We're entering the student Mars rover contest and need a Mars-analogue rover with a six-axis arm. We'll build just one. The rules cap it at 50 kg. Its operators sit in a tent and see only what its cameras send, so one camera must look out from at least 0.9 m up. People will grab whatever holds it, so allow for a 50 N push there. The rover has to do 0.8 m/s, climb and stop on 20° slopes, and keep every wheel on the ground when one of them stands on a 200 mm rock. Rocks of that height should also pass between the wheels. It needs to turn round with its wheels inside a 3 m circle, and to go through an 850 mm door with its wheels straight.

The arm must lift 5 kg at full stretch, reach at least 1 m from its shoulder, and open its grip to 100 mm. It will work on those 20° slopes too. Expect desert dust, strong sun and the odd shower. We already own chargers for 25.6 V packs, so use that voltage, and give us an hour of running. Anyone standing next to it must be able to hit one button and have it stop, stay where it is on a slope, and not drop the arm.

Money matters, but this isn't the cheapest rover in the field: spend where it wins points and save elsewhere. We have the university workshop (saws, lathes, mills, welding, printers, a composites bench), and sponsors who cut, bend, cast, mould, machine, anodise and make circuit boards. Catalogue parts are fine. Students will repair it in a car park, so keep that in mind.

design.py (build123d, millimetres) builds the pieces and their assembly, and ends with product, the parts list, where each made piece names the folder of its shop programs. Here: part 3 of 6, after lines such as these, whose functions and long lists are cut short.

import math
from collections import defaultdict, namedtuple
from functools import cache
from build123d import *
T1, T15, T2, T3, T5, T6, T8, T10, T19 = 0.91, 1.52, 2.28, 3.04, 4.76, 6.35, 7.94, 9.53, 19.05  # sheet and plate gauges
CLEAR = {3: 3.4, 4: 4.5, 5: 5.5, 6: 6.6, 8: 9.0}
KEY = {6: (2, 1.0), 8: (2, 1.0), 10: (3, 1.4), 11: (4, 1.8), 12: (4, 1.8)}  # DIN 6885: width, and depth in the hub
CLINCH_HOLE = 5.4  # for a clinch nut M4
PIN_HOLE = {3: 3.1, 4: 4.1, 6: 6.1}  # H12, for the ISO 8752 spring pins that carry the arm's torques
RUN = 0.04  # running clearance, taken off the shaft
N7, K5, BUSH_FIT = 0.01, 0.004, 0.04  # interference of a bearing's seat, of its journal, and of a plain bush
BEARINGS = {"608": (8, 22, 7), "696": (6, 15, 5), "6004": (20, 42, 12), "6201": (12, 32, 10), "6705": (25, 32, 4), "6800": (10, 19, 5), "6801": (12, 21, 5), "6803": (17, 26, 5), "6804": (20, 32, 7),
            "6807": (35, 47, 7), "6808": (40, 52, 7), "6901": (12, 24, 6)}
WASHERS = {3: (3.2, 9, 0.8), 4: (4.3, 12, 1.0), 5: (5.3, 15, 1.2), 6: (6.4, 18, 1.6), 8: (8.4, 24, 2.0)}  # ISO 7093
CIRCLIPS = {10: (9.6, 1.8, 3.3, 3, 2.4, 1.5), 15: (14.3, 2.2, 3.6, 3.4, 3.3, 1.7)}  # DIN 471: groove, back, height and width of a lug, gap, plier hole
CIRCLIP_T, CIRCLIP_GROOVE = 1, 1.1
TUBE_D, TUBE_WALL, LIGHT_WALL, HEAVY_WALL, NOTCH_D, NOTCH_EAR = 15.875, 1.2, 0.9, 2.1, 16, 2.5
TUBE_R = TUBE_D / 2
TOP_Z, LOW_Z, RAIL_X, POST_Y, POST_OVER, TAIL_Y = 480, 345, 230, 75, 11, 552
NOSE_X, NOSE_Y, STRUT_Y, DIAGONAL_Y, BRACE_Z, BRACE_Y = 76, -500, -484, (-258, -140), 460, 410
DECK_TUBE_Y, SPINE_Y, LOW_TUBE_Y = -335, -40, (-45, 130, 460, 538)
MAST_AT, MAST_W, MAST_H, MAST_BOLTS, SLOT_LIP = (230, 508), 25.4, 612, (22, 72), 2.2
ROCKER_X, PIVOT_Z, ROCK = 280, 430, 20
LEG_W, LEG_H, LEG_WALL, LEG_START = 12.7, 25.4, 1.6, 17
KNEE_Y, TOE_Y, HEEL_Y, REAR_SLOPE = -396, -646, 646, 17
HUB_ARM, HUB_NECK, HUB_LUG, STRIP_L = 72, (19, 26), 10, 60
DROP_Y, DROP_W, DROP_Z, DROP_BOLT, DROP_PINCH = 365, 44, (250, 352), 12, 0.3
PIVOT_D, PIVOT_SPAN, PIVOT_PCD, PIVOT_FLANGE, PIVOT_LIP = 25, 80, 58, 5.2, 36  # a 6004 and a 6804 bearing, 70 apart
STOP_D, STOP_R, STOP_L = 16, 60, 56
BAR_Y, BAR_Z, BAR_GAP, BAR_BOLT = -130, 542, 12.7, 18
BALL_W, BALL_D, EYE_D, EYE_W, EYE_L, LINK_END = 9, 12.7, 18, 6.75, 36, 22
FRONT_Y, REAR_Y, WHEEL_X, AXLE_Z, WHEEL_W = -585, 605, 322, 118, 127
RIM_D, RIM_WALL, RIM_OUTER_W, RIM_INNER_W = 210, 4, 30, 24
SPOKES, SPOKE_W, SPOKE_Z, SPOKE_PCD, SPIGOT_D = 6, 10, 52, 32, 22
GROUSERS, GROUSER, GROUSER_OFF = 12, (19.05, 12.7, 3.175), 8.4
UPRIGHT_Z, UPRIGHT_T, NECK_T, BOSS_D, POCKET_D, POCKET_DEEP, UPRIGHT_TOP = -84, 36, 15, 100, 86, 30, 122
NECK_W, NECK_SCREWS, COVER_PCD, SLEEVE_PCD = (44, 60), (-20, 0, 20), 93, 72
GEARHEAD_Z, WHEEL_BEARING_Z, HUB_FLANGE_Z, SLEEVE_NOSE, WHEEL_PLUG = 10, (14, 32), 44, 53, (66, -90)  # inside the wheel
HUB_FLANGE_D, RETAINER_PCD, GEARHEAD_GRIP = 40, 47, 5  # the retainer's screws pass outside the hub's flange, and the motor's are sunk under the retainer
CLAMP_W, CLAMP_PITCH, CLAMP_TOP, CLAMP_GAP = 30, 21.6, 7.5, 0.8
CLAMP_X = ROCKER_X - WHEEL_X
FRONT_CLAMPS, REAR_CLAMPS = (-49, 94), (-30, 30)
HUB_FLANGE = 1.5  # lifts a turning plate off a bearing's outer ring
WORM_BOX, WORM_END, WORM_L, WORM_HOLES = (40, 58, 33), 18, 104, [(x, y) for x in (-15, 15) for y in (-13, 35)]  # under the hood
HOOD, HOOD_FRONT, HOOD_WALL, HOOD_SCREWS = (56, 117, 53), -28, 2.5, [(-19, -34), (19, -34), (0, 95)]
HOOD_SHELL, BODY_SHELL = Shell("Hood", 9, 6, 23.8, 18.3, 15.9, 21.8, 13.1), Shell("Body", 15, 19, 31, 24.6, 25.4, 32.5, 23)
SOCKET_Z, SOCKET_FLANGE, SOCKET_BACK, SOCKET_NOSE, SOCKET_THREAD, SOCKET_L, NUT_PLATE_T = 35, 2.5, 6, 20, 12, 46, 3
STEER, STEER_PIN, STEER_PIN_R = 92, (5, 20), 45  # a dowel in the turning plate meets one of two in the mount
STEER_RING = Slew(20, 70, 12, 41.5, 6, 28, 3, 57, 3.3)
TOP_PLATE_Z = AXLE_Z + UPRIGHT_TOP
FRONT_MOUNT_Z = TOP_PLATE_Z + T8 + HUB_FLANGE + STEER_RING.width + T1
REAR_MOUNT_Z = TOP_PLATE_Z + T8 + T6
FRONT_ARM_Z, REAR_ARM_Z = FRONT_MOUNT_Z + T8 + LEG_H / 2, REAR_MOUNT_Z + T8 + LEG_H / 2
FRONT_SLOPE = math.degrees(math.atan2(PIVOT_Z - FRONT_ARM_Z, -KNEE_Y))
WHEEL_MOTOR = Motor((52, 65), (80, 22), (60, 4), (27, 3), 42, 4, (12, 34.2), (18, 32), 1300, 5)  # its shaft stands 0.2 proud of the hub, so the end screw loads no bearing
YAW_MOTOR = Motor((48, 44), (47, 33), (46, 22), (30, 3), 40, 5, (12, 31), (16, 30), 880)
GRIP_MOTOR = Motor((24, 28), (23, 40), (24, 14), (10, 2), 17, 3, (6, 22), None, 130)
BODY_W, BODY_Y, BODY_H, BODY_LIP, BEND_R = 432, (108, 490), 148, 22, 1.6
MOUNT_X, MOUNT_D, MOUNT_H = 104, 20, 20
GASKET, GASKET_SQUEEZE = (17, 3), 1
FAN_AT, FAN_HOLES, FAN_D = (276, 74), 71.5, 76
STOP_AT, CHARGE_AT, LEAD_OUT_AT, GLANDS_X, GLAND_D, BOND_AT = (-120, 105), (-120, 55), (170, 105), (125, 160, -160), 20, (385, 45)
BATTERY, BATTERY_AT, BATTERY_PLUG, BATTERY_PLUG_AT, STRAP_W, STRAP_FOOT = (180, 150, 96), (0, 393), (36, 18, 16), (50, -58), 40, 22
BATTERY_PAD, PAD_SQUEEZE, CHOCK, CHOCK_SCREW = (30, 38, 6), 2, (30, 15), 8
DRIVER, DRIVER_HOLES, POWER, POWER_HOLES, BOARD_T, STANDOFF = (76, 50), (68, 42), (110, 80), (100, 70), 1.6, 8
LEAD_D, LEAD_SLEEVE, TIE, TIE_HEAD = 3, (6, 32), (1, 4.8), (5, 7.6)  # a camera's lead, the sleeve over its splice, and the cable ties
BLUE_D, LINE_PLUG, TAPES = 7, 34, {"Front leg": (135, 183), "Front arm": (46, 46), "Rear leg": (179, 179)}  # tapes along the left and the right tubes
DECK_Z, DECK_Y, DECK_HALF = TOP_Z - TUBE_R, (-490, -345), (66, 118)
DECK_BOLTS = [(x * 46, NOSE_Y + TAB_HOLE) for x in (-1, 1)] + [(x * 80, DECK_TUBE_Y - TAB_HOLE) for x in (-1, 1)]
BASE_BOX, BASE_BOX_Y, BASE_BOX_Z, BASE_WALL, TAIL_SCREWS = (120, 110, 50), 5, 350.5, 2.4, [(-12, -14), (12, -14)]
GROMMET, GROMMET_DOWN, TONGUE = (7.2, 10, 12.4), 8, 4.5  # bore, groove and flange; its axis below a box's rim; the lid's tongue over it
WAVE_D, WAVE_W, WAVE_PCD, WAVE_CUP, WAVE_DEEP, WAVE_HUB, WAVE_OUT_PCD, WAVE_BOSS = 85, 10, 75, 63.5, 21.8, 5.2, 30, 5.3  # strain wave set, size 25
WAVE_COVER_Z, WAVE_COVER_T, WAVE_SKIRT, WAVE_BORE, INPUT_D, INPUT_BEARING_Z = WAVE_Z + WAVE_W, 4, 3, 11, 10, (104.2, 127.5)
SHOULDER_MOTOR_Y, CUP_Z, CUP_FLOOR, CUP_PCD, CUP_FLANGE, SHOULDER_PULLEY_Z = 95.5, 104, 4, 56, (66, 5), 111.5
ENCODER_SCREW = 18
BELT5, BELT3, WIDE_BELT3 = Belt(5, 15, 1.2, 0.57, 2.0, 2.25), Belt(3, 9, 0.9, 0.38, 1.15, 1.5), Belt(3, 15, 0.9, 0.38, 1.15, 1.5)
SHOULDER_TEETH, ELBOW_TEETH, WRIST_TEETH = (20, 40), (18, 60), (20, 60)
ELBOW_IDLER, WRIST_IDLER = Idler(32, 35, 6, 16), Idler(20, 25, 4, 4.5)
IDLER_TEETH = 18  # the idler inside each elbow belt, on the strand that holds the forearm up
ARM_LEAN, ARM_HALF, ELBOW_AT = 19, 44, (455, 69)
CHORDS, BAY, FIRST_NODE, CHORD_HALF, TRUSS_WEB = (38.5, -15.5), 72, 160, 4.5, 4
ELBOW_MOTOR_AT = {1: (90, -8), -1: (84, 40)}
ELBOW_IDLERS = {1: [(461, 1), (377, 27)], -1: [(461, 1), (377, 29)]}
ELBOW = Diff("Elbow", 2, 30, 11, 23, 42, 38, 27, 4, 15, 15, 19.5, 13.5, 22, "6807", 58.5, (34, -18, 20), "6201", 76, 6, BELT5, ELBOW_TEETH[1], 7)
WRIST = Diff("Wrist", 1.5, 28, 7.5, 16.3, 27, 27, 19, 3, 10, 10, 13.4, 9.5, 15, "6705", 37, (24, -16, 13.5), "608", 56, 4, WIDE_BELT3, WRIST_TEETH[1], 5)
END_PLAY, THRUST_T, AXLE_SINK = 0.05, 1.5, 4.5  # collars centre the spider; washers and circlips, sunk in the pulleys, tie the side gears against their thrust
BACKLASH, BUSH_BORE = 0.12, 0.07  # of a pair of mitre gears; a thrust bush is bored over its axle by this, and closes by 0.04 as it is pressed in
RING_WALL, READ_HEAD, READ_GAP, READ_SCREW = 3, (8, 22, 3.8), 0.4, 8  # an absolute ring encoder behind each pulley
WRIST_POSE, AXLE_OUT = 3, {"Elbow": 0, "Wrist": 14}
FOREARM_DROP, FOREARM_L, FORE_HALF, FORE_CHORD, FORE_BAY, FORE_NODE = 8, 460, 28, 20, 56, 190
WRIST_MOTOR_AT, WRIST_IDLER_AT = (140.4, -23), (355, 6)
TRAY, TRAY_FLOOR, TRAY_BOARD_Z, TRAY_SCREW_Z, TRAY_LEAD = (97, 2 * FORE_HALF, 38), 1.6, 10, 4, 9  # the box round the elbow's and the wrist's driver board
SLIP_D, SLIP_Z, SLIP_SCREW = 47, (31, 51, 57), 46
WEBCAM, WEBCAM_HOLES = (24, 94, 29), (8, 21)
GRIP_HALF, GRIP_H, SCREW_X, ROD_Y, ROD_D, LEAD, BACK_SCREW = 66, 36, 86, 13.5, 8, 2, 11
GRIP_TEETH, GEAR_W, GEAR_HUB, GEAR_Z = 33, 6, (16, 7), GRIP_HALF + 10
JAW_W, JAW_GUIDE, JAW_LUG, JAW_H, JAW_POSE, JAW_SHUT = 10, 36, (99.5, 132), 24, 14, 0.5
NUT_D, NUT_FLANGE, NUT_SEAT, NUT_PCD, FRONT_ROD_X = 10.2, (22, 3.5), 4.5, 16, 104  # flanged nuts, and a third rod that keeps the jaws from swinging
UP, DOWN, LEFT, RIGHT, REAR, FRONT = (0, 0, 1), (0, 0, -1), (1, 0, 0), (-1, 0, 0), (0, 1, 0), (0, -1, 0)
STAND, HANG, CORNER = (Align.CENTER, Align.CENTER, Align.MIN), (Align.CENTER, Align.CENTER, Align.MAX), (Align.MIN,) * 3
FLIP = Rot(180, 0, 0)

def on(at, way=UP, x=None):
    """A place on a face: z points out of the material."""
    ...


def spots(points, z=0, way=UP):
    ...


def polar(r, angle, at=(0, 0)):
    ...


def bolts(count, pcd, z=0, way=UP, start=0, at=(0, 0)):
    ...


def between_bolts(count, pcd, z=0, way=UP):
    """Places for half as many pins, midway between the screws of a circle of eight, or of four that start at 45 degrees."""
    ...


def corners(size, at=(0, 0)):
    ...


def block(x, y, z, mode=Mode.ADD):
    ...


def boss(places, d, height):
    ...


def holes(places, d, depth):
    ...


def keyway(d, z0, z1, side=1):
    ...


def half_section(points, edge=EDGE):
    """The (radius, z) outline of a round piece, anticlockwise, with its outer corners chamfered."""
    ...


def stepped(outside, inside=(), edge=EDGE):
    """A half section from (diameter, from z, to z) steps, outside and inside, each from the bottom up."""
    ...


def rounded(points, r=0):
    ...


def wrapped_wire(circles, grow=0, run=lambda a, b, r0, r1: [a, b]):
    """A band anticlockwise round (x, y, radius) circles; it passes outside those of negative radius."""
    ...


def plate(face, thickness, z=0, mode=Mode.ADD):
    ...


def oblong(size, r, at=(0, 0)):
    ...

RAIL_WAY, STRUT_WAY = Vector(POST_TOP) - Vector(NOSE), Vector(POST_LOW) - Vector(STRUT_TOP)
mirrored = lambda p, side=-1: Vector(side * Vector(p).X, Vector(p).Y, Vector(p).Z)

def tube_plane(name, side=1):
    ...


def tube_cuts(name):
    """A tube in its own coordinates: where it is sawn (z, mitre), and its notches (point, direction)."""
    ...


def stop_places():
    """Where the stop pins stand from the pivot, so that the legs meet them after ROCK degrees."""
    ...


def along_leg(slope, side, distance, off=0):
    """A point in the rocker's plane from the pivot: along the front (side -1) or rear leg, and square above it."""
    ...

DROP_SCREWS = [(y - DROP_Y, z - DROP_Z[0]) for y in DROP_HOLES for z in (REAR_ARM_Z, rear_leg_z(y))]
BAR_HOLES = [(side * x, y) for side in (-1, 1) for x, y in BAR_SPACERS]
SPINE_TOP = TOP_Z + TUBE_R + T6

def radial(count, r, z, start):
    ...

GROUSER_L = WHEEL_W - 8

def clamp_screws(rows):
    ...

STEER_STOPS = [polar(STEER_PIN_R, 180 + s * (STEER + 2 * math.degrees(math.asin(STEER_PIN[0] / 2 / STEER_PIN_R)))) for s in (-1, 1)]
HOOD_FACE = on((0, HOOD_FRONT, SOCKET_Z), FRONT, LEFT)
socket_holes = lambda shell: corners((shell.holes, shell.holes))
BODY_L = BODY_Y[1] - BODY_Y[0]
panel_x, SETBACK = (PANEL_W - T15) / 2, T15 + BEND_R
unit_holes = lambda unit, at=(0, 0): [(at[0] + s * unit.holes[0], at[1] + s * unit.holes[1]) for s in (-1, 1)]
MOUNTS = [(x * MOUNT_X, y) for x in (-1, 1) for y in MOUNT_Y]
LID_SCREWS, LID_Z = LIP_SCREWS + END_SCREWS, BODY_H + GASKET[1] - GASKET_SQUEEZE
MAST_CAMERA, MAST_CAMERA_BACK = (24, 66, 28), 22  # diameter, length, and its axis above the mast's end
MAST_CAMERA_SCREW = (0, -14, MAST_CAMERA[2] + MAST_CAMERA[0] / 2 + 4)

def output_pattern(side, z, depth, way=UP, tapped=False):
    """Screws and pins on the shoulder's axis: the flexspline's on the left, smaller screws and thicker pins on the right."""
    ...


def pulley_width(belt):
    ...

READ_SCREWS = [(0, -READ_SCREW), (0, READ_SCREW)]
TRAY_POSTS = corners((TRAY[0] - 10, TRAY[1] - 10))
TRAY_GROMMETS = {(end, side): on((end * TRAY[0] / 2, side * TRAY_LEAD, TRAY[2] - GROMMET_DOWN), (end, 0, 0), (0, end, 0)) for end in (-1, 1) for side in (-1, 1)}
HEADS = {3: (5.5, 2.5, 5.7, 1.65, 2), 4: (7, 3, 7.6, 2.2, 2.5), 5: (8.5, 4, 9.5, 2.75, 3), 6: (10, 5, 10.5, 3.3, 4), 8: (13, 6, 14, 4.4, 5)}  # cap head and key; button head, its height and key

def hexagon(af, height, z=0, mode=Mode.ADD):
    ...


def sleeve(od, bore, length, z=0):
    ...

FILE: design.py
def make_circlip(d):
    groove, back, lug, wide, gap, hole = CIRCLIPS[d]
    r, across = groove / 2, (gap + wide) / 2
    with BuildPart() as ring:
        boss([Pos(0, 0.2 * back)], groove + 1.6 * back, CIRCLIP_T)
        block((-gap / 2 - wide, gap / 2 + wide), (-r - lug, -0.6 * r), (0, CIRCLIP_T))
        Cylinder(r + lug, CIRCLIP_T, align=STAND, mode=Mode.INTERSECT)
        block((-gap / 2, gap / 2), (-d, 0), (0, CIRCLIP_T), Mode.SUBTRACT)
        holes(spots([(0, 0)], CIRCLIP_T), groove, CIRCLIP_T)
        holes(spots([(s * across, -math.sqrt((r + lug - hole) ** 2 - across**2)) for s in (-1, 1)], CIRCLIP_T), hole, CIRCLIP_T)
    return ring.part


def make_thrust_washer(diff):
    return sleeve(diff.washer, diff.axle + 0.1, THRUST_T)


def make_encoder_ring(diff, face):
    return sleeve(diff.hub + 2 * RING_WALL, diff.hub + RUN, diff.pulley_z - face - 0.5, face + 0.5)


def make_read_head():
    with BuildPart() as head:
        plate(oblong(READ_HEAD[:2], 1.5), READ_HEAD[2])
        holes(spots(READ_SCREWS, READ_HEAD[2]), 3, READ_HEAD[2])
    return head.part


def make_clinch_nut():
    with BuildPart() as body:
        revolve(stepped([(CLINCH_HOLE, -0.9, 0), (7.9, 0, 2)], [(4, -0.9, 2)], 0), Axis.Z)
    return body.part


def make_slot_nut():
    with BuildPart() as body:
        extrude(Plane.XZ * rounded([(-6.5, 0), (-6.5, -1.6), (-4, -4.2), (4, -4.2), (6.5, -1.6), (6.5, 0)]), 10, both=True)
        holes(spots([(0, 0)]), 6, 4.2)
    return body.part


def make_grommet():
    bore, groove, flange = GROMMET
    with BuildPart() as ring:
        revolve(stepped([(flange, -BASE_WALL - 1.5, -BASE_WALL), (groove, -BASE_WALL, 0), (flange, 0, 1.5)], [(bore, -BASE_WALL - 1.5, 1.5)]), Axis.Z)
    return ring.part


def make_tube_plug():
    bore = TUBE_D - 2 * TUBE_WALL  # the ribs are drawn as the tube folds them
    with BuildPart() as plug:
        revolve(stepped([*(step for z in (-11, -8, -5) for step in ((bore + 0.08, z, z + 1), (bore - 2.4, z + 1, z + 3))), (bore - 1, -2, 0), (TUBE_D, 0, 3)], edge=0.2), Axis.Z)
        holes([on((0, 0, -11), DOWN)], bore - 4.8, 11)
    return plug.part


def make_standoff():
    return sleeve(4.2, 3, STANDOFF)


def make_bush(bore, od, length):
    return sleeve(od + BUSH_FIT, bore, length)


def make_inner_ring(code):
    d, od, w = BEARINGS[code]
    return sleeve(d + 0.32 * (od - d), d, w)


def make_outer_ring(code):
    d, od, w = BEARINGS[code]
    shield, land = d + 0.32 * (od - d) + 0.5, od - 0.32 * (od - d)
    with BuildPart() as ring:
        revolve(stepped([(od, 0, w)], [(land, 0, 0.3), (shield, 0.3, w - 0.3), (land, w - 0.3, w)], 0.3), Axis.Z)
    return ring.part


def make_slew_outer(ring):
    p, c = ring.race / 2, ring.width / 2
    with BuildPart() as outer:
        revolve(half_section([(p + 0.25, 0), (ring.od / 2, 0), (ring.od / 2, ring.width), (p + 0.25, ring.width), (p + 0.25, c + 3.4), (p + 3.65, c), (p + 0.25, c - 3.4)], 0.5), Axis.Z)
        holes(bolts(ring.count, ring.outer_pcd, ring.width), CLEAR[ring.thread], ring.width)
        holes(bolts(ring.count, ring.outer_pcd, ring.width), HEADS[ring.thread][0] + 1, ring.sink)
    return outer.part


def make_slew_inner(ring):
    p, c = ring.race / 2, ring.width / 2
    with BuildPart() as inner:
        revolve(half_section([(ring.bore / 2, 0), (p - 0.25, 0), (p - 0.25, c - 3.65), (p + 3.4, c), (p - 0.25, c + 3.65), (p - 0.25, ring.width), (ring.bore / 2, ring.width)], 0.5), Axis.Z)
        holes(bolts(ring.count, ring.inner_pcd, ring.width), ring.thread, ring.width)
    return inner.part


def make_rod_end():
    with BuildPart() as eye:
        boss([on((0, -EYE_W / 2, 0), REAR)], EYE_D, EYE_W)
        boss([Pos(0, 0, -EYE_L)], 6, EYE_L - 7)
        Sphere(BALL_D / 2 + 0.03, mode=Mode.SUBTRACT)
    return eye.part


def make_rod_end_ball():
    with BuildPart() as ball:
        Sphere(BALL_D / 2)
        Box(2 * BALL_D, BALL_W, 2 * BALL_D, mode=Mode.INTERSECT)
        holes([on((0, BALL_W / 2, 0), REAR)], 6, BALL_W)
    return ball.part


FACE_THREAD = 10


def shaft_room(face, d, boss_height):
    holes([face * Pos(0, 0, boss_height)], d + 0.1, boss_height + 10)
    holes([face * Pos(0, 0, -6.8)], d + 3.1, 3.2)


def make_motor_case(m):
    """Gearhead, motor and encoder cap behind the mounting face."""
    steps, z = [(m.boss[0], 0, m.boss[1])], 0
    for d, length in (m.head, m.can, m.cap):
        steps, z = [(min(d, m.can[0]) - 2, z - length, z - length + 1), (d, z - length + 1, z)] + steps, z - length
    with BuildPart() as case:
        revolve(stepped(steps), Axis.Z)
        shaft_room(Location(), m.shaft[0], m.boss[1])
        holes(bolts(4, m.pcd, start=45), m.thread, FACE_THREAD)
        if m is WHEEL_MOTOR:  # its socket stands out of the upright
            block((-5, 5), (25, WHEEL_PLUG[0]), (z + 1, z + 5.5))
            block((-8, 8), (WHEEL_PLUG[0] - 6, WHEEL_PLUG[0] + 6), (WHEEL_PLUG[1] - GEARHEAD_Z, z + 5.5))
        if m is YAW_MOTOR:
            holes(spots(TAIL_SCREWS, z, DOWN), 3, FACE_THREAD)
        if m is GRIP_MOTOR:  # its plug stands out below
            with Locations(Location((19, 0, -46), (0, 28, 0))):
                Box(11, 12, 40)
                with Locations((0, 0, 22)):
                    Box(16, 14, 10)
    return case.part


def output_shaft(d, length, key=None, flat=None, thread=None):
    with BuildPart() as shaft:
        revolve(stepped([(d + 3, -9.9, -6.9), (d, -6.9, length)], edge=0.3), Axis.Z)
        if key:
            block((0, d / 2 + KEY[d][1] - 0.1), (0.01 - KEY[d][0] / 2, KEY[d][0] / 2 - 0.01), key)
        else:
            block((d / 2 - 0.5, d), (-d, d), flat, Mode.SUBTRACT)
        if thread:
            holes([Pos(0, 0, length)], thread, 13)
    return shaft.part


def make_keyed_shaft(m):
    return output_shaft(*m.shaft, key=m.key, thread=m.end_thread)


def make_flatted_shaft(m):
    return output_shaft(*m.shaft, flat=(8, m.shaft[1]))


def make_worm_case():
    w, l, h = WORM_BOX
    with BuildPart() as case:
        plate(oblong((w, l), 4, (0, l / 2 - WORM_END)), h)
        boss([on((0, l - WORM_END, h / 2), REAR)], 31, WORM_L - l)
        boss([Pos(0, 0, h)], 24, 8)  # absolute encoder on the output
        boss([on((0, 0, 0), DOWN)], 13, 2)
        shaft_room(FLIP, 8, 2)
        holes(spots(WORM_HOLES, h), CLEAR[4], h)
    return case.part


def make_worm_shaft():
    return output_shaft(8, 24, key=(11, 23))


def pitch_radius(belt, teeth):
    return teeth * belt.pitch / math.tau


def flange_d(belt, teeth):
    return round(2 * (pitch_radius(belt, teeth) + belt.back + 1), 1)


def pulley_blank(belt, teeth, z=0, flanges=2):
    r, width = pitch_radius(belt, teeth) - belt.land, pulley_width(belt)
    step, groove = 360 / teeth, math.degrees(0.31 * belt.pitch / r)
    plate(rounded([polar(radius, step * k + a * groove) for k in range(teeth) for radius, a in ((r, -1), (r - belt.tooth, -0.5), (r - belt.tooth, 0.5), (r, 1))]), width - 2 * belt.flange, z + belt.flange)
    boss([Pos(0, 0, z), Pos(0, 0, z + width - belt.flange)][:flanges], flange_d(belt, teeth), belt.flange)
    return r, width


def make_motor_pulley(belt, teeth, bore, thread, flanges=2):
    with BuildPart() as pulley:
        r, width = pulley_blank(belt, teeth, flanges=flanges)
        holes(spots([(0, 0)], width), bore, width)
        keyway(bore, 0, width, -1)  # opposite the set screw
        holes([on((r, 0, width / 2), LEFT)], thread, r)
    return pulley.part


def make_plate_pulley(diff):
    with BuildPart() as pulley:
        r, width = pulley_blank(diff.belt, diff.pulley_teeth)
        holes(spots([(0, 0)], width), diff.axle + 0.5, width)
        holes(bolts(4, diff.pcd, 0, DOWN, 45), diff.thread, 2.5 * diff.thread + 2)
        holes(between_bolts(4, diff.pcd, 0, DOWN), PIN_HOLE[diff.thread], 2.5 * diff.thread + 2)
        holes(spots([(0, 0)], width), diff.washer + 3, AXLE_SINK)
        plate(Face(Wire.make_circle(r - 5), [Wire.make_circle(diff.hub / 2 + 1)]), 0.7 * width, mode=Mode.SUBTRACT)
        plate(Face(Wire.make_circle(r - 2), [Wire.make_circle(r - 3)]), 0.5, width - 0.5, Mode.SUBTRACT)  # where the flange is rolled on
    return pulley.part


def make_belt(belt, circles):
    def toothed(a, b, r0, r1):  # the teeth that lie in the pulleys' grooves are left out
        way, length = (b - a).normalized(), (b - a).length
        inward, (free0, free1) = Vector(-way.Y, way.X) * belt.tooth, (math.sqrt(2 * max(r, 0) * belt.tooth) + belt.pitch / 2 for r in (r0, r1))
        rows = [free0 + belt.pitch * k for k in range(int((length - free0 - free1) / belt.pitch) + 1) if length > free0 + free1]
        return [a, *(a + way * (s + u * belt.pitch) + inward * h for s in rows for u, h in ((-0.33, 0), (-0.14, 1), (0.14, 1), (0.33, 0))), b]
    with BuildPart() as band:
        plate(Face(wrapped_wire(circles, belt.back), [wrapped_wire(circles, -belt.land, toothed)]), belt.width, -belt.width / 2)
    return band.part


SHOULDER_PATH = [(0, 0, pitch_radius(BELT3, SHOULDER_TEETH[1])), (SHOULDER_MOTOR_Y, 0, pitch_radius(BELT3, SHOULDER_TEETH[0]))]
ELBOW_PATH = {side: [(*at, pitch_radius(BELT5, ELBOW_TEETH[0])), (*ELBOW_IDLERS[side][0], pitch_radius(BELT5, IDLER_TEETH)), (*ELBOW_AT, pitch_radius(BELT5, ELBOW_TEETH[1])),
                     (*ELBOW_IDLERS[side][1], -ELBOW_IDLER.d / 2 - BELT5.back)] for side, at in ELBOW_MOTOR_AT.items()}

WRIST_PATH = [(*WRIST_MOTOR_AT, pitch_radius(WRIST.belt, WRIST_TEETH[0])), (FOREARM_L, 0, pitch_radius(WRIST.belt, WRIST_TEETH[1])), (*WRIST_IDLER_AT, WRIST_IDLER.d / 2 + WRIST.belt.land)]


def make_idler_stud(idler, diff, face):
    z0, z1 = diff.pulley_z - face, diff.pulley_z - face + pulley_width(diff.belt)
    with BuildPart() as stud:
        revolve(stepped([(idler.thread, -idler.stud, 0), (2 * idler.thread + 4, 0, z0), (8, z0, z1 - 1.4), (12, z1 - 1.4, z1)], edge=0.2), Axis.Z)
        hexagon(idler.thread, 3, z1 - 3, Mode.SUBTRACT)
    return stud.part


def make_idler_roller(idler, diff, face):
    z0, z1, f = diff.pulley_z - face + 0.1, diff.pulley_z - face + pulley_width(diff.belt), diff.belt.flange
    with BuildPart() as roller:
        revolve(stepped([(idler.flange, z0, z0 + f), (idler.d, z0 + f, z1 - f), (idler.flange, z1 - f, z1)], [(8.06, z0, z1 - 1.5), (14, z1 - 1.5, z1)], 0.3), Axis.Z)
    return roller.part


def make_toothed_idler():
    z0 = ELBOW.pulley_z - ARM_HALF - T6
    with BuildPart() as pulley:
        _, width = pulley_blank(BELT5, IDLER_TEETH, z0)
        holes([Pos(0, 0, z0 + width)], 8.06, width)
        holes([Pos(0, 0, z0 + width)], 14, 1.5)
        holes([on((0, 0, z0), DOWN)], 18, 0.1)
    return pulley.part


def make_mitre_gear(diff):
    """Straight teeth of 20 degrees toward the apex at the origin; each is thinned by half of the pair's backlash."""
    m, r, c = diff.module, diff.module * diff.teeth / 2, math.sqrt(0.5)
    cone = r / c
    base = cone * math.cos(math.radians(20))
    involute = lambda at: math.tan(a := math.acos(min(base / at, 1))) - a
    flank = [(h, (cone + h) * ((math.pi * m - BACKLASH) / 4 / cone + involute(cone) - involute(cone + h))) for h in (-1.6 * m, -0.7 * m, 0, 0.5 * m, 0.95 * m)]
    heel = [Vector(r + c * h, s * w, r - c * h) for s, row in ((-1, flank), (1, flank[::-1])) for h, w in row]
    tooth = Solid.make_loft([Wire.make_polygon([p * k for p in heel]) for k in (1, 1 - diff.face / cone)], ruled=True)
    root, rim = (r - 1.25 * c * m) / (r + 1.25 * c * m), r + 1.25 * c * m + 0.6
    bore = diff.axle / 2 + 1
    with BuildPart() as gear:
        revolve(half_section([(bore, diff.front), (root * diff.front, diff.front), (root * rim, rim), (diff.hub / 2, rim + 2), (diff.hub / 2, diff.back), (bore, diff.back)], 0), Axis.Z)
        with PolarLocations(0, diff.teeth):
            add(tooth)
        holes(bolts(4, diff.pcd, diff.front, DOWN, 45), CLEAR[diff.thread], diff.back)
        holes(bolts(4, diff.pcd, diff.front, DOWN, 45), HEADS[diff.thread][0] + 0.4, diff.thread + 0.3)
        holes(between_bolts(4, diff.pcd, diff.front, DOWN), PIN_HOLE[diff.thread], diff.back)
    return gear.part


def axle_half(diff):
    return diff.pulley_z + pulley_width(diff.belt) + AXLE_OUT[diff.name]


def washer_z(diff):
    return diff.pulley_z + pulley_width(diff.belt) - AXLE_SINK + END_PLAY


def make_axle(diff):
    half, d, z0 = axle_half(diff), diff.axle - RUN / 2, washer_z(diff) + THRUST_T
    z1, groove = z0 + CIRCLIP_GROOVE, CIRCLIPS[diff.axle][0]
    with BuildPart() as axle:
        revolve(stepped([(d, -half, -z1), (groove, -z1, -z0), (d, -z0, z0), (groove, z0, z1), (d, z1, half)], [(10 * (diff is ELBOW), -half, half)], 0), Axis.Z)
        rims = axle.edges().filter_by(GeomType.CIRCLE).group_by(Axis.Z)
        chamfer(rims[0] + rims[-1], 0.6)
    return axle.part


def make_guide_rod():
    with BuildPart() as shaft:
        revolve(stepped([(ROD_D - RUN, -GRIP_HALF, GRIP_HALF)]), Axis.Z)
        holes([on((0, 0, GRIP_HALF)), on((0, 0, -GRIP_HALF), DOWN)], 4, 12)
    return shaft.part


def make_circular_spline():
    with BuildPart() as ring:
        revolve(stepped([(WAVE_D, 0, WAVE_W)], [(WAVE_CUP + 0.1, 0, WAVE_W)]), Axis.Z)
        holes(bolts(12, WAVE_PCD, WAVE_W), CLEAR[4], WAVE_W)
    return ring.part


def make_flexspline():
    r, low = WAVE_CUP / 2 - 0.2, -WAVE_DEEP
    with BuildPart() as cup:
        revolve(half_section([(10, low), (20, low), (20, low + 0.4), (r - 3, low + 0.4), (r - 0.4, low + 3), (r - 0.4, -0.8), (r, 0), (r, WAVE_W), (r - 1.1, WAVE_W),
                              (r - 1.1, low + 3.4), (r - 3.4, low + 1.1), (20, low + 1.1), (20, low + WAVE_BOSS), (10, low + WAVE_BOSS)], 0), Axis.Z)
        output_pattern(1, low + WAVE_BOSS, WAVE_BOSS)
    return cup.part


def make_wave_generator():
    with BuildPart() as plug:
        revolve(stepped([(WAVE_CUP - 2.8, 0, WAVE_W - 0.3), (25, WAVE_W - 0.3, WAVE_W + WAVE_HUB)], [(WAVE_BORE, 0, WAVE_W + WAVE_HUB)]), Axis.Z)
        plate(Face(Wire.make_circle(27.8), [Wire.make_circle(24.2)]), WAVE_W / 2, WAVE_W / 2, Mode.SUBTRACT)  # the balls' track
        holes([on((12.5, 0, WAVE_W + WAVE_HUB / 2), LEFT)], 4, 12.5)
        keyway(WAVE_BORE, 0, WAVE_W + WAVE_HUB, -1)
    return plug.part


def make_encoder():
    with BuildPart() as case:
        plate(oblong((28, 37), 8, (0, -4)), 10)
        plate(oblong((2 * ENCODER_SCREW + 8, 8), 3.5), 3)
        holes(spots([(0, 0)], 10), 8.1, 10)
        holes(bolts(2, 2 * ENCODER_SCREW, 3), CLEAR[3], 3)
    return case.part


def make_slip_stator():
    z0, z1, _ = SLIP_Z
    with BuildPart() as stator:
        revolve(stepped([(SLIP_D, z0, z1)], [(36.1, z0, z1)]), Axis.Z)
        holes([on((0, -SLIP_D / 2, SLIP_SCREW), FRONT)], 3, 4.5)
    return stator.part


def make_slip_rotor():
    z0, z1, end = SLIP_Z
    with BuildPart() as rotor:
        revolve(stepped([(36, z0, z1 + 0.1), (38, z1 + 0.1, end)], [(25, z0, end)]), Axis.Z)
        holes([on((19, 0, (z1 + end) / 2), LEFT)], 3, 19)
    return rotor.part


def make_lead_screw():
    end = -GEAR_Z - GEAR_W - GEAR_HUB[1]
    with BuildPart() as spindle:
        revolve(stepped([(6 - RUN / 2, end, 0.1 - GRIP_HALF), (8, 0.1 - GRIP_HALF, GRIP_HALF - 0.1), (6 - RUN / 2, GRIP_HALF - 0.1, GRIP_HALF + T6)], edge=0.2), Axis.Z)
        block((-4, 4), (-4, -2.5), (end, -GEAR_Z - 2), Mode.SUBTRACT)
    return spindle.part


def make_lead_nut():
    flange, t = NUT_FLANGE
    with BuildPart() as body:
        revolve(stepped([(NUT_D, 0, NUT_SEAT), (flange, NUT_SEAT, NUT_SEAT + t), (NUT_D, NUT_SEAT + t, JAW_W)], [(8.06, 0, JAW_W)], 0), Axis.Z)
        block((-flange, flange), (-NUT_D / 2 - 0.2, NUT_D / 2 + 0.2), (0, JAW_W), Mode.INTERSECT)
        holes(bolts(2, NUT_PCD, NUT_SEAT + t), CLEAR[3], t)
    return body.part


def make_socket(shell):
    with BuildPart() as socket:
        plate(oblong((shell.flange, shell.flange), 3), SOCKET_FLANGE)
        revolve(stepped([(shell.cut_out - 0.5, -SOCKET_BACK, 0), (shell.thread, 0, SOCKET_NOSE)], edge=0.5), Axis.Z)
        holes(spots(socket_holes(shell), SOCKET_FLANGE), CLEAR[3], SOCKET_FLANGE)
    return socket.part


def make_socket_plug(shell):
    """Coupling ring, back shell and cable clamp."""
    d, mouth = shell.thread, SOCKET_NOSE - SOCKET_THREAD
    with BuildPart() as plug:
        revolve(stepped([(shell.ring, mouth, 24), (d - 1, 24, 29), (d + 2, 29, 37), (d - 3, 37, SOCKET_L)], edge=0.8), Axis.Z)
        block((-d / 2 - 1, d / 2 + 1), (-3, 3), (SOCKET_L - 8, SOCKET_L - 2))
        holes([on((0, 0, mouth), DOWN)], d, SOCKET_THREAD)
    return plug.part


def make_nut_plate(shell):
    with BuildPart() as nuts:
        plate(oblong((shell.flange + 1, shell.flange + 1), 3), NUT_PLATE_T)
        holes(spots([(0, 0)], NUT_PLATE_T), shell.cut_out, NUT_PLATE_T)
        holes(spots(socket_holes(shell), NUT_PLATE_T), 3, NUT_PLATE_T)
    return nuts.part


def make_webcam():
    d, w, h = WEBCAM
    with BuildPart() as camera:
        extrude(Plane.YZ.offset(-d / 2) * rounded([(7 - w / 2, -h / 2), (w / 2 - 7, -h / 2), (w / 2, h / 2), (-w / 2, h / 2)], 6), d, dir=LEFT)
        fillet(camera.faces().filter_by(Axis.X).edges(), 3)
        block((-d / 2, 0), (-14, 14), (-WEBCAM_HOLES[1] - 6, -h / 2 + 4))
        holes([on((d / 2, 0, 0), LEFT)], 16, 1)  # lens
        holes([on((d / 2, 0, 0), LEFT)], 7, 3)
        for y in (-34, -30, -26, 26, 30, 34):  # microphone slots
            block((d / 2 - 0.6, d / 2), (y - 0.7, y + 0.7), (-8, 8), Mode.SUBTRACT)
        holes([on((0, s * WEBCAM_HOLES[0], -WEBCAM_HOLES[1]), LEFT) for s in (-1, 1)], 3, d / 2)
    return camera.part


MAST_CAMERA_TAP = on((MAST_CAMERA[0] / 2, 0, MAST_CAMERA_BACK - MAST_CAMERA_SCREW[1]), LEFT)


def make_mast_camera():
    d, length, _ = MAST_CAMERA
    with BuildPart() as camera:
        revolve(stepped([(d, 0, length - 18), (d + 4, length - 18, length)], edge=1), Axis.Z)
        holes(spots([(0, 0)], length), d - 2, 4)
        holes([MAST_CAMERA_TAP], 3, 5)
    return camera.part


STUD = 10  # length of the thread under aerials and glands


def make_aerial():
    with BuildPart() as aerial:
        revolve(stepped([(12, -STUD, 0), (18, 0, 20), (15, 20, 232), (16, 232, 245)], edge=1), Axis.Z)
    return aerial.part


def make_whip():
    with BuildPart() as whip:
        revolve(stepped([(12, -STUD, 0), (15, 0, 8)]), Axis.Z)
        boss([Location((0, 0, 4), (14, -12, 0))], 5.5, 120)
    return whip.part


def make_gps_aerial():
    with BuildPart() as puck:
        revolve(stepped([(12, -STUD, 0), (36, 0, 19)], edge=2), Axis.Z)
    return puck.part


def make_gland():
    """Body, insert and cap come apart lengthwise, so a lead goes through the panel with its USB plug on."""
    with BuildPart() as gland:
        revolve(stepped([(GLAND_D, -STUD, 0), (GLAND_D + 3, 0, 18)], edge=1), Axis.Z)
        hexagon(GLAND_D + 4, 4)
        holes(spots([(0, 0)], 18), LEAD_D, STUD + 18)
    return gland.part


CHARGE_THREAD, CAP_THREAD = 11.5, 6.5  # lengths on the socket and in its cap


def make_charging_socket():
    with BuildPart() as socket:
        revolve(stepped([(16, -CHARGE_THREAD, 0), (19, 0, 2.5), (11, 2.5, 8)]), Axis.Z)
        holes([on((0, 0, -CHARGE_THREAD), DOWN)], 12.6, 9)
        boss(spots([(-3, 0), (3, 0)], -2.5, DOWN), 2.4, 7)
    return socket.part


def make_charging_cap():
    with BuildPart() as cap:
        revolve(stepped([(19, -2.5, CAP_THREAD)], edge=0.8), Axis.Z)
        holes([Pos(0, 0, CAP_THREAD)], 16, CAP_THREAD)
    return cap.part


def make_stop_button():
    with BuildPart() as button:
        revolve(stepped([(22, -47, 0), (29.5, 0, 11), (18, 11, 20), (40, 20, 39)], edge=3), Axis.Z)
    return button.part


def make_stop_nut():
    return sleeve(29, 22, 6)


def make_rubber_mount():
    with BuildPart() as mount:
        revolve(stepped([(6, -13, 0), (MOUNT_D, 0, MOUNT_H)]), Axis.Z)
        holes(spots([(0, 0)], MOUNT_H), 6, 8)
    return mount.part


def make_unit(unit):
    w, l, h = unit.size
    with BuildPart() as case:
        plate(oblong((w, l), 4), h - 6)
        plate(oblong((w - 16, l - 8), 2), h)  # terminals and sockets
        holes(spots(unit_holes(unit), 0, DOWN), 4, 8)
    return case.part


def make_battery():
    with BuildPart() as pack:
        Box(*BATTERY, align=STAND)
        fillet(pack.edges(), 4)
        plate(oblong(BATTERY_PLUG[:2], 2, BATTERY_PLUG_AT), BATTERY_PLUG[2], BATTERY[2])
    return pack.part


def make_battery_pad():
    """As the strap squeezes it, by a third."""
    with BuildPart() as pad:
        Box(*BATTERY_PAD[:2], BATTERY_PAD[2] - PAD_SQUEEZE + 0.3, align=HANG)
    return pad.part


def make_lid_gasket():
    """As it is laid; the lid squeezes it by a third."""
    (w, t), middle = GASKET, (0, sum(BODY_Y) / 2)
    outside = (BODY_W - 2 * SETBACK, BODY_L - 2 * SETBACK)
    with BuildPart() as gasket:
        plate(oblong(outside, 2, middle), t)
        plate(oblong([size - 2 * w for size in outside], 0, middle), t, mode=Mode.SUBTRACT)
        holes(spots(LID_SCREWS, t), 5, t)
    return gasket.part


def make_frame_tape():
    return sleeve(TUBE_D + 1, TUBE_D, 19, -9.5)  # the turn of cable that it ties is drawn beside it


def make_cable_tape():
    """Wound round a leg and the cables that lie along it."""
    x, y = LEG_H / 2 - LEG_WALL, LEG_W / 2 - LEG_WALL
    round_about = [(x, -y, LEG_WALL), (x, y, LEG_WALL), (0, (LEG_W + BLUE_D) / 2, BLUE_D / 2 + 0.2), (-x, y, LEG_WALL), (-x, -y, LEG_WALL)]
    with BuildPart() as tape:
        plate(Face(wrapped_wire(round_about, 0.5), [wrapped_wire(round_about)]), 19, -9.5)
    return tape.part


def make_cable_plug():
    with BuildPart() as plug:
        block((-LINE_PLUG / 2, 2), (-5.5, 5.5), (-6, 6))
        block((2, LINE_PLUG / 2), (-4.8, 4.8), (-5, 5))
        block((-4, 9), (4.8, 8), (-2, 2))  # latch
    return plug.part


def make_lead_sleeve():
    return sleeve(LEAD_SLEEVE[0], LEAD_D, LEAD_SLEEVE[1], -LEAD_SLEEVE[1] / 2)


def cable_tie(size, tail):
    """Drawn tight round a bar and the lead on its +y face; the tail is (length, angle)."""
    (t, w), x, y, r = TIE, size[0] / 2, size[1] / 2, 0.5
    inset = r / math.sqrt(2)
    posts = [(i * (x - inset), j * (y - inset), r) for i, j in ((1, -1), (1, 1), (-1, 1), (-1, -1))]
    posts.insert(2, (0, y + LEAD_D / 2, LEAD_D / 2))
    with BuildPart() as tie:
        plate(Face(wrapped_wire(posts, t), [wrapped_wire(posts)]), w, -w / 2)
        block((x + t / 2, x + TIE_HEAD[0]), (y - TIE_HEAD[0] - 1, y - 1), (-TIE_HEAD[1] / 2, TIE_HEAD[1] / 2))
        with Locations(Location((x + TIE_HEAD[0] / 2, y - TIE_HEAD[0] / 2 - 1), tail[1])):
            Box(tail[0], t, w, align=(Align.MIN, Align.CENTER, Align.CENTER))
    return tie.part


def make_mast_tie():
    return cable_tie((MAST_W, MAST_W), (22, 0))


def make_arm_tie():
    return cable_tie((T6, CHORD_HALF + TRUSS_WEB), (100, 90))


def make_fan():
    with BuildPart() as fan:
        plate(oblong((80, 80), 4), 25)
        holes(spots([(0, 0)], 25), FAN_D, 25)
        boss([Pos(0, 0, 2)], 32, 23)
        for a in range(0, 360, 90):
            with Locations(Location((*polar(27, a), 23), a)):
                Box(26, 4, 4)
        with Locations(*[p * Rot(0, 0, 35) for p in radial(7, 15, 11, 0)]):
            Box(1.2, 20, 20, align=STAND)
        holes(spots(corners((FAN_HOLES, FAN_HOLES)), 25), 4, 25)
    return fan.part


def make_fan_filter():
    with BuildPart() as guard:
        boss([Location()], 90, 1.5)
        chamfer(guard.edges().group_by(Axis.Z)[-1], 0.6)
        for y in range(-30, 31, 6):
            plate(oblong((2 * math.sqrt(36**2 - y * y), 2.4), 1, (0, y)), 1.5, mode=Mode.SUBTRACT)
    return guard.part


# ======== where the pieces stand, what moves together, and the order of work ========
# Screws and set screws in tapped metal are set with medium threadlocker
PLACES, BODIES, JOINS, JOINTS, COUPLES, DRIVES, LOOPS, STOPS, WHEELS = defaultdict(list), defaultdict(list, frame=[]), [], [], [], [], [], [], []
SIDES, BOARDS = {1: "left", -1: "right"}, {}
numbers = lambda v: [round(c, 4) for c in v]
last = lambda piece: f"{piece}-{len(PLACES[piece])}"


class Bench:
    """A frame of reference, the body that pieces put in it belong to, and the list of steps that they are added to."""

    def __init__(self, place=Location(), body="frame", steps=None, name=None):
        self.place, self.body, self.steps, self.name = place, body, [] if steps is None else steps, name

    def at(self, place=Location(), body=None):
        return Bench(self.place * place, body or self.body, self.steps, self.name)

    def aside(self, name, place=Location(), body=None):
        return Bench(self.place * place, body or self.body, [], name)

    def point(self, at=(0, 0, 0)):
        return numbers((self.place * Pos(*at)).position)

    def way(self, way=UP):
        return numbers((self.place * Pos(*Vector(way).normalized())).position - self.place.position)

    def copy(self, piece, place=Location(), body=None):
        PLACES[piece].append(self.place * place)
        BODIES[body or self.body].append(last(piece))
        return last(piece)

    def step(self, copies, way, travel):
        self.steps.append({"put": copies, "from": self.way(way), "travel": travel})

    def put(self, piece, place=Location(), way=UP, travel=60, body=None, **joins):
        name = self.copy(piece, place, body)
        self.step([name], way, travel)
        JOINS.extend([name, other, kind] for kind, others in joins.items() for other in ([others] if isinstance(others, str) else others))
        return name

    def drive_in(self, piece, places, travel=45, body=None):
        """Screws, nuts and washers, each along its own axis."""
        rows = defaultdict(list)
        for place in places:
            rows[tuple(self.at(place).way())].append(self.copy(piece, place, body))
        self.steps.extend({"put": names, "from": list(way), "travel": travel} for way, names in rows.items())
        return [name for names in rows.values() for name in names]

    def unit(self, parts, place=Location(), way=UP, travel=60):
        """The fixed and the moving part of something bought: {piece: body}."""
        names = [self.copy(piece, place, body) for piece, body in parts.items()]
        self.step(names, way, travel)
        return names

    def bearing(self, code, z, housing, inner_body, way=UP, outer_body=None):
        outer, inner = self.unit({f"Bearing {code} outer ring": outer_body, f"Bearing {code} inner ring": inner_body}, Pos(0, 0, z), way)
        JOINS.append([outer, housing, "press"])
        return inner

    def end_screw(self, d, length, place, body=None, kind="Cap"):
        self.drive_in(f"Washer M{d}", [place], body=body)
        self.drive_in(f"{kind} screw M{d}x{length}", [place * Pos(0, 0, WASHERS[d][2])], body=body)

    def set_screw(self, d, length, tip, way):
        self.drive_in(f"Set screw M{d}x{length}", [on(Vector(tip) + Vector(way) * length, way)], 25)

    def pins(self, d, length, places, *through):
        JOINS.extend([pin, other, "press"] for pin in self.drive_in(f"Spring pin {d}x{length}", places, 50) for other in through)

    def dowels(self, d, length, places, *tight):
        """Each is driven in until its end is flush with that place."""
        names = self.drive_in(f"Dowel {d}x{length}", [p * Pos(0, 0, -length) for p in places], length + 10)
        JOINS.extend([pin, other, "press"] for pin in names for other in tight)
        return names

    def belt(self, piece, place):
        self.steps.append({"put": [self.copy(piece, place)], "in_place": "wound"})
        return last(piece)

    def take(self, group, way, travel):
        self.steps.append({"group": group.name, "steps": group.steps})
        self.step([f"@{group.name}"], way, travel)

    def joint(self, moves, on_body, axis=UP, at=(0, 0, 0), kind="hinge", name=None, **more):
        JOINTS.append({"name": name or moves, "type": kind, "on": on_body, "moves": moves, "at": self.point(at), "axis": self.way(axis), **more})


def press(shaft, *rings):
    JOINS.extend([ring, shaft, "press"] for ring in rings)


def drive(joint, motor, rated, peak, speed, **more):
    DRIVES.append({"joint": joint, "by": motor, "rated": rated, "peak": peak, "speed": speed, **more})


def side_plane(x, y=0, z=0):
    return on((x, y, z), LEFT, REAR)


CAMERA_TAB = on((0, LOW_TUBE_Y[0] - TUBE_R, LOW_Z), FRONT, LEFT)


def side_truss(bench, side):
    tube = lambda name, way, *to: bench.put(name, Location(tube_plane(name, side)), way, 80, weld=to)
    post = tube("Front post", UP)
    low, top = tube("Bottom rail", REAR, post), tube("Side rail", REAR, post)
    web = bench.put("Pivot plate", side_plane(side * RAIL_X - T5 / 2, 0, PIVOT_Z), (side, 0, 0), weld=[post, low, top])
    rear = bench.put("Rear post", Location(tube_plane("Rear post", side)), (0, 1, 0.3), 80, weld=[low, top, web])
    tube("Rear brace", (0, 1, 1), rear, low)
    rail = tube("Front rail", mirrored(-RAIL_WAY, side), post)
    diagonal = tube("Diagonal", DOWN, rail)
    tube("Nose strut", (0, -0.1, -1), rail, diagonal, post)
    return rail, top, low


def frame(bench):
    right = side_truss(bench, -1)
    cross = lambda name, place, rail: (bench.put(name, place * Location(tube_plane(name)), LEFT, weld=right[rail]), rail)
    tubes = [cross(name, Location(), 0) for name in ("Nose tube", "Deck tube", "Bar tube")]
    tubes += [cross("Spine tube", Location(), 1), *(cross("Cross tube", Pos(0, y, LOW_Z), 2) for y in LOW_TUBE_Y)]
    truss = bench.aside("left truss")
    left = side_truss(truss, 1)
    bench.take(truss, LEFT, 80)
    JOINS.extend([name, left[rail], "weld"] for name, rail in tubes)
    for points, z, near in ((DECK_BOLTS, DECK_Z, {NOSE_Y: 0, DECK_TUBE_Y: 1}), (MOUNTS, LOW_Z - TUBE_R, {LOW_TUBE_Y[1]: 5, LOW_TUBE_Y[2]: 6})):
        for x, y in points:
            tube_y = min(near, key=lambda t: abs(t - y))
            bench.put("Tab", Location((x, tube_y, z - T3), 180 * (y < tube_y)), DOWN, weld=tubes[near[tube_y]][0])
    spine = bench.put("Spine plate", Pos(0, 0, TOP_Z + TUBE_R), weld=[tubes[2][0], tubes[3][0]])
    bench.put("Bar post", Pos(0, BAR_Y, SPINE_TOP), weld=spine)
    bench.put("Mast plate", on((MAST_AT[0], MAST_AT[1] + MAST_W / 2 + T8, LOW_Z), FRONT, LEFT), weld=left[2])
    bench.put("Camera tab", CAMERA_TAB, FRONT, weld=tubes[4][0])
    for name, ends in (("Front post", (0, 1)), ("Rear post", (1,)), ("Bottom rail", (1,))):  # plugs in the open ends
        for k, place in enumerate(PLACES[name], 1):
            for end in ends:
                mouth = Bench(place * Pos(0, 0, tube_cuts(name)[0][end][0]) * facing(end), steps=bench.steps)
                mouth.put("Tube plug", travel=20, press=f"{name}-{k}")


def rocker(bench, side):
    name, x, out = f"{SIDES[side]} rocker", side * ROCKER_X, (side, 0, 0)
    inboard = on((side * (RAIL_X - T5 / 2), 0, PIVOT_Z), (-side, 0, 0), REAR)
    pivot = bench.aside(f"{SIDES[side]} pivot", inboard)
    near = pivot.bearing("6004", 0, pivot.put("Pivot housing"), name, DOWN)
    bench.take(pivot, (-side, 0, 0), 60)
    bench.at(inboard).drive_in("Cap screw M5x10", bolts(4, PIVOT_PCD, PIVOT_FLANGE, start=45), PIVOT_SPAN + 20)
    pins = [bench.put("Stop pin", on((side * (RAIL_X + T5 / 2), y, PIVOT_Z + z), out), out) for y, z in stop_places()]
    bench.drive_in("Cap screw M8x70", [on((side * (RAIL_X + T5 / 2 + STOP_L), y, PIVOT_Z + z), out) for y, z in stop_places()], 80)
    bench.drive_in("Lock nut M8", [on((side * (RAIL_X - T5 / 2), y, PIVOT_Z + z), (-side, 0, 0)) for y, z in stop_places()], 20)

    arm = bench.aside(name, body=name)
    plane = lambda dx: side_plane(x + dx, 0, PIVOT_Z)
    shaft = arm.put("Pivot shaft", inboard * Pos(0, 0, PIVOT_SPAN - 0.1) * FLIP)
    cheek = lambda s: plane(s * (LEG_W + T2) / 2 - T2 / 2)
    inner = arm.put("Rocker plate", cheek(-side), out, weld=shaft)
    sloped = lambda slope, s: on((x, 0, PIVOT_Z), (0, *along_leg(slope, s, 1)), (0, *along_leg(slope, s, 0, 1)))
    front = arm.put("Front leg", sloped(FRONT_SLOPE, -1), out, weld=inner)
    rear = arm.put("Rear leg", sloped(REAR_SLOPE, 1), out, weld=inner)
    edge = Vector(0, HUB_LUG - HUB_NECK[0], BAR_Z + HUB_LUG - PIVOT_Z - HUB_NECK[1]).normalized()
    middle = Vector(0, HUB_NECK[0] - 1.5, HUB_NECK[1]) + edge * (STRIP_L / 2 + 4)
    strips = [arm.put("Rocker strip", on((x, s * middle.Y, PIVOT_Z + middle.Z), (0, -s * edge.Z, edge.Y), (0, s * edge.Y, edge.Z)), out, weld=inner) for s in (-1, 1)]
    arm.put("Rocker plate", cheek(side), out, weld=[shaft, front, rear, *strips])
    arm.put("Front arm", on((x, KNEE_Y, FRONT_ARM_Z), FRONT, UP), FRONT, weld=front)
    drop = arm.at(side_plane(x + LEG_W / 2, DROP_Y, DROP_Z[0]))
    drop.put("Drop block", Pos(0, 0, -T19 - DROP_PINCH), DOWN)
    arm.put("Rear arm", on((x, 0, REAR_ARM_Z), REAR, UP), LEFT)
    drop.put("Drop cover")
    drop.drive_in("Cap screw M5x25", spots(DROP_SCREWS, T6))
    bench.take(arm, out, 130)
    inside = bench.at(inboard, name)
    inside.put("Pivot spacer", Pos(0, 0, BEARINGS["6004"][2]), travel=75)
    _, far = inside.unit({"Bearing 6804 outer ring": "frame", "Bearing 6804 inner ring": None}, Pos(0, 0, PIVOT_SPAN - BEARINGS["6804"][2]))
    press(shaft, near, far)
    inside.end_screw(8, 16, Pos(0, 0, PIVOT_SPAN))
    bench.joint(name, "frame", LEFT, (x, 0, PIVOT_Z), range=[-ROCK, ROCK], holds_by="load")
    STOPS.extend({"joint": name, "at": at, "between": [leg, pin]} for at, leg, pin in zip((-ROCK, ROCK), (front, rear), pins))


def differential_bar(bench):
    bar, low = bench.at(Pos(0, BAR_Y, BAR_Z), "bar"), -BAR_GAP / 2
    base = bar.aside("bar")
    base.put("Bar plate", Pos(0, 0, low - T3))
    for x, y in BAR_HOLES:
        base.put("Bar spacer", Pos(x, y, low))
    base.drive_in("Button screw M3x8", spots(BAR_HOLES, low - T3, DOWN))
    hub = base.put("Bar hub", Pos(0, 0, low))
    press("Bar post-1", *(base.bearing("6901", low + z, hub, "frame") for z in (0, 6)))
    bar.take(base, UP, 60)
    bar.end_screw(6, 12, Pos(0, 0, low + 12), "frame")
    for side, word in SIDES.items():
        x, name, rocker_body = side * ROCKER_X, f"{word} link", f"{word} rocker"
        bar.put("Ball spacer", Pos(x, 0, low))
        link = bar.aside(name, Pos(x, 0, 0), name)
        link.put("Link", on((0, LINK_END, 0), REAR))
        for place, way, body in ((on((0, 0, 0), FRONT, LEFT), FRONT, "bar"), (on((0, -BAR_Y, 0), REAR, UP), REAR, rocker_body)):
            link.put("Jam nut", place * Pos(0, 0, -LINK_END), way)
            link.unit({"Rod end": None, "Rod end ball": body}, place, way)
        bar.take(link, UP, 50)
        bar.put("Ball spacer", Pos(x, 0, BALL_W / 2))
        lug = bar.at(side_plane(x, -BAR_Y), rocker_body)
        for z in (low, BALL_W / 2):
            lug.put("Ball spacer", Pos(0, 0, z), REAR)
        lug.drive_in("Cap screw M6x30", [on((0, 0, side * (T2 - low)), (0, 0, side))])
        lug.drive_in("Lock nut M6", [on((0, 0, -side * (T2 - low)), (0, 0, -side))])
        lug.joint(name, rocker_body, RIGHT, kind="ball", range={"tilt": [-30, 30], "lean": [-30, 30], "turn": [-5, 5]})
        LOOPS.append({"between": [name, "bar"], "type": "ball", "at": bar.point((x, 0, 0))})
    bar.put("Bar plate", Pos(0, 0, -low))
    bar.drive_in("Button screw M3x8", spots(BAR_HOLES, T3 - low))
    for d, length, points in ((4, 25, [(-BAR_BOLT, 0), (BAR_BOLT, 0)]), (6, 30, [(-ROCKER_X, 0), (ROCKER_X, 0)])):
        bar.drive_in(f"Cap screw M{d}x{length}", spots(points, T3 - low))
        bar.drive_in(f"Lock nut M{d}", spots(points, low - T3, DOWN), 15)
    swing = math.degrees(math.asin((BAR_Z - PIVOT_Z) * math.sin(math.radians(ROCK)) / ROCKER_X))
    bar.joint("bar", "frame", range=[-round(swing, 1), round(swing, 1)])


def socket(face, shell, wall):
    face.put(f"{shell.name} socket")
    face.put(f"{shell.name} nut plate", Pos(0, 0, -wall - NUT_PLATE_T), DOWN, 15)
    face.drive_in("Button screw M3x8", spots(socket_holes(shell), SOCKET_FLANGE))
    face.put(f"{shell.name} plug", travel=25)


def clinch_nuts(bench, sheet, places):
    press(sheet, *bench.drive_in("Clinch nut M4", places, 20))


def hub_cartridge(bench, wheel, phase):
    """The hub stands on its flange on the press, and takes the retainer and both bearings before it meets the motor."""
    cartridge, rings = bench.aside(f"{wheel} hub"), {"Bearing 6804 outer ring": None, "Bearing 6804 inner ring": wheel}
    hub = cartridge.put("Wheel hub", phase, body=wheel)
    cartridge.put("Bearing retainer", Pos(0, 0, WHEEL_BEARING_Z[1] + 7), DOWN)
    _, near = cartridge.unit(rings, Pos(0, 0, WHEEL_BEARING_Z[1]), DOWN)
    cartridge.put("Wheel spacer", Pos(0, 0, WHEEL_BEARING_Z[0] + 7), DOWN)
    _, far = cartridge.unit(rings, Pos(0, 0, WHEEL_BEARING_Z[0]), DOWN)
    press(hub, near, far)
    return cartridge


def wheel_drive(bench, name):
    """Upright, hub motor and wheel; the bench's z is the axle."""
    wheel, floor = f"{name} wheel", UPRIGHT_Z + UPRIGHT_T
    phase = Rot(0, 0, 40 - math.degrees(math.atan(GROUSER_OFF / (RIM_D / 2 + GROUSER[1]))))  # stands on the edge of a bar
    unit = bench.aside(f"{name} drive")
    unit.put("Upright", Pos(0, 0, UPRIGHT_Z))
    unit.put("Motor sleeve")
    unit.drive_in("Cap screw M4x10", bolts(4, SLEEVE_PCD, floor + 5, start=45))
    motor = [unit.copy("Wheel motor", Pos(0, 0, GEARHEAD_Z)), unit.copy("Wheel motor shaft", phase * Pos(0, 0, GEARHEAD_Z), wheel)]
    unit.step(motor, DOWN, 140)
    unit.drive_in("Cap screw M4x12", bolts(4, WHEEL_MOTOR.pcd, GEARHEAD_Z + GEARHEAD_GRIP, start=45))
    unit.put("Motor cover", Pos(0, 0, UPRIGHT_Z) * Rot(0, 180, 0), DOWN)
    unit.drive_in("Button screw M3x8", bolts(3, COVER_PCD, UPRIGHT_Z - T15, DOWN, 30))
    unit.take(hub_cartridge(unit, wheel, phase), UP, 60)
    unit.drive_in("Button screw M3x8", bolts(4, RETAINER_PCD, WHEEL_BEARING_Z[1] + 7 + T15))
    unit.end_screw(5, 12, Pos(0, 0, GEARHEAD_Z + WHEEL_MOTOR.shaft[1]), wheel)
    bench.take(unit, FRONT, 60)
    bench.drive_in("Cap screw M5x20", [on((y, UPRIGHT_TOP + T8, UPRIGHT_Z + NECK_T / 2), REAR) for y in NECK_SCREWS])

    cage = bench.aside(wheel, phase, wheel)
    rims = [cage.put("Outer rim"), cage.put("Inner rim", Pos(0, 0, -WHEEL_W / 2), DOWN)]
    bars = [cage.put("Grouser", Rot(0, 0, a - 90) * Pos(-GROUSER_OFF, RIM_D / 2, -GROUSER_L / 2), (*polar(1, a), 0), 30, weld=rims) for a in range(-10, 350, 360 // GROUSERS)]
    cage.put("Spoke disc", Pos(0, 0, SPOKE_Z))
    cage.drive_in("Button screw M4x12", radial(SPOKES, RIM_D / 2, SPOKE_Z + T8 / 2, 30))
    bench.take(cage, UP, 150)
    bench.at(phase, wheel).drive_in("Button screw M4x16", bolts(SPOKES, SPOKE_PCD, SPOKE_Z + T8, start=30))
    JOINTS.append({"name": wheel, "type": "hinge", "on": bench.body, "moves": wheel, "at": bench.point(), "axis": list(LEFT)})
    drive(wheel, motor, 11.5, 22, 480, brake=True)
    WHEELS.append([wheel, *bars])

def corner(bench, side, front):
    name, rocker_body = f"{'front' if front else 'rear'} {SIDES[side]}", f"{SIDES[side]} rocker"
    fork, z = f"{name} steering" if front else rocker_body, FRONT_MOUNT_Z if front else REAR_MOUNT_Z
    module = bench.aside(f"{name} corner", Pos(side * WHEEL_X, FRONT_Y if front else REAR_Y, 0), rocker_body)
    turned, deck = module.at(Rot(0, 0, 180 * (side < 0)), fork), module.at(Pos(0, 0, z + T8))
    mount = module.put("Front mount" if front else "Rear mount", Pos(0, 0, z) if side > 0 else Pos(0, 0, z + T8) * Rot(0, 180, 0))
    if front:
        stops = deck.dowels(*STEER_PIN, spots([(side * x, y) for x, y in STEER_STOPS[::side]]), mount)
        motor = [deck.copy("Steering motor"), turned.copy("Steering motor shaft", Pos(0, 0, z + T8) * FLIP)]
        deck.step(motor, UP, 60)
        deck.drive_in("Cap screw M4x40", spots(WORM_HOLES, WORM_BOX[2]))
        hood = deck.aside(f"{name} hood")
        hood.put("Steering hood")
        socket(hood.at(HOOD_FACE), HOOD_SHELL, HOOD_WALL)
        deck.take(hood, UP, 60)
        deck.drive_in("Cap screw M3x10", spots(HOOD_SCREWS, 4))
        module.put("Steering shim", Pos(0, 0, z - T1), DOWN)
        ring = module.at(Pos(0, 0, z - T1) * FLIP)
        ring.unit({"Steering ring outer": None, "Steering ring inner": fork})
        turned.put("Steering hub", Pos(0, 0, TOP_PLATE_Z + T8 + HUB_FLANGE) * FLIP, DOWN)  # it centres the loose ring on the motor's shaft; only then is the ring screwed down
        ring.drive_in("Cap screw M3x16", bolts(STEER_RING.count, STEER_RING.outer_pcd, STEER_RING.width - STEER_RING.sink))
        module.joint(fork, rocker_body, at=(0, 0, z), range=[-STEER, STEER])
        drive(fork, motor, 10, 15, 45, brake=True)  # it has no brake: the worm locks itself
    else:
        turned.put("Rear spacer", Pos(0, 0, TOP_PLATE_Z + T8), DOWN)
    top_plate = turned.put("Top plate", Pos(0, 0, TOP_PLATE_Z), DOWN)
    turned.drive_in("Countersunk screw M3x20", bolts(STEER_RING.count, STEER_RING.inner_pcd, TOP_PLATE_Z, DOWN))
    if front:
        pin, = turned.dowels(*STEER_PIN, spots([(-STEER_PIN_R, 0)], TOP_PLATE_Z, DOWN), top_plate)
        STOPS.extend({"joint": fork, "at": at, "between": [pin, stop]} for at, stop in zip((-STEER, STEER), stops))
    wheel_drive(turned.at(side_plane(0, 0, AXLE_Z)), name)
    bench.take(module, (side, 0, -1), 160)
    deck, rows = Bench(deck.place, rocker_body, bench.steps), FRONT_CLAMPS if front else REAR_CLAMPS
    for y in rows:
        deck.put("Leg clamp", on((side * CLAMP_X, y + T10 / 2, 0), FRONT, LEFT), clamp=f"{'Front' if front else 'Rear'} arm-{1 if side > 0 else 2}")
    deck.drive_in("Cap screw M4x40", spots([(side * x, y) for x, y in clamp_screws(rows)], LEG_H + CLAMP_TOP))


def board(bench, piece, pattern, screw_piece):
    BOARDS[bench.name] = bench
    bench.put(piece, travel=25)
    bench.drive_in(screw_piece, spots(corners(pattern), BOARD_T), 20)


def boxed_driver(bench):
    bench.put("Board tray")
    board(bench.at(Pos(0, 0, TRAY_BOARD_Z)), "Driver board", DRIVER_HOLES, "Tapping screw 2.9x9.5")
    bench.step([bench.copy("Grommet", place) for place in TRAY_GROMMETS.values()], UP, 20)
    bench.put("Board lid", Pos(0, 0, TRAY[2]), travel=20)
    bench.drive_in("Tapping screw 2.9x9.5", spots(TRAY_POSTS, TRAY[2] + BASE_WALL), 20)
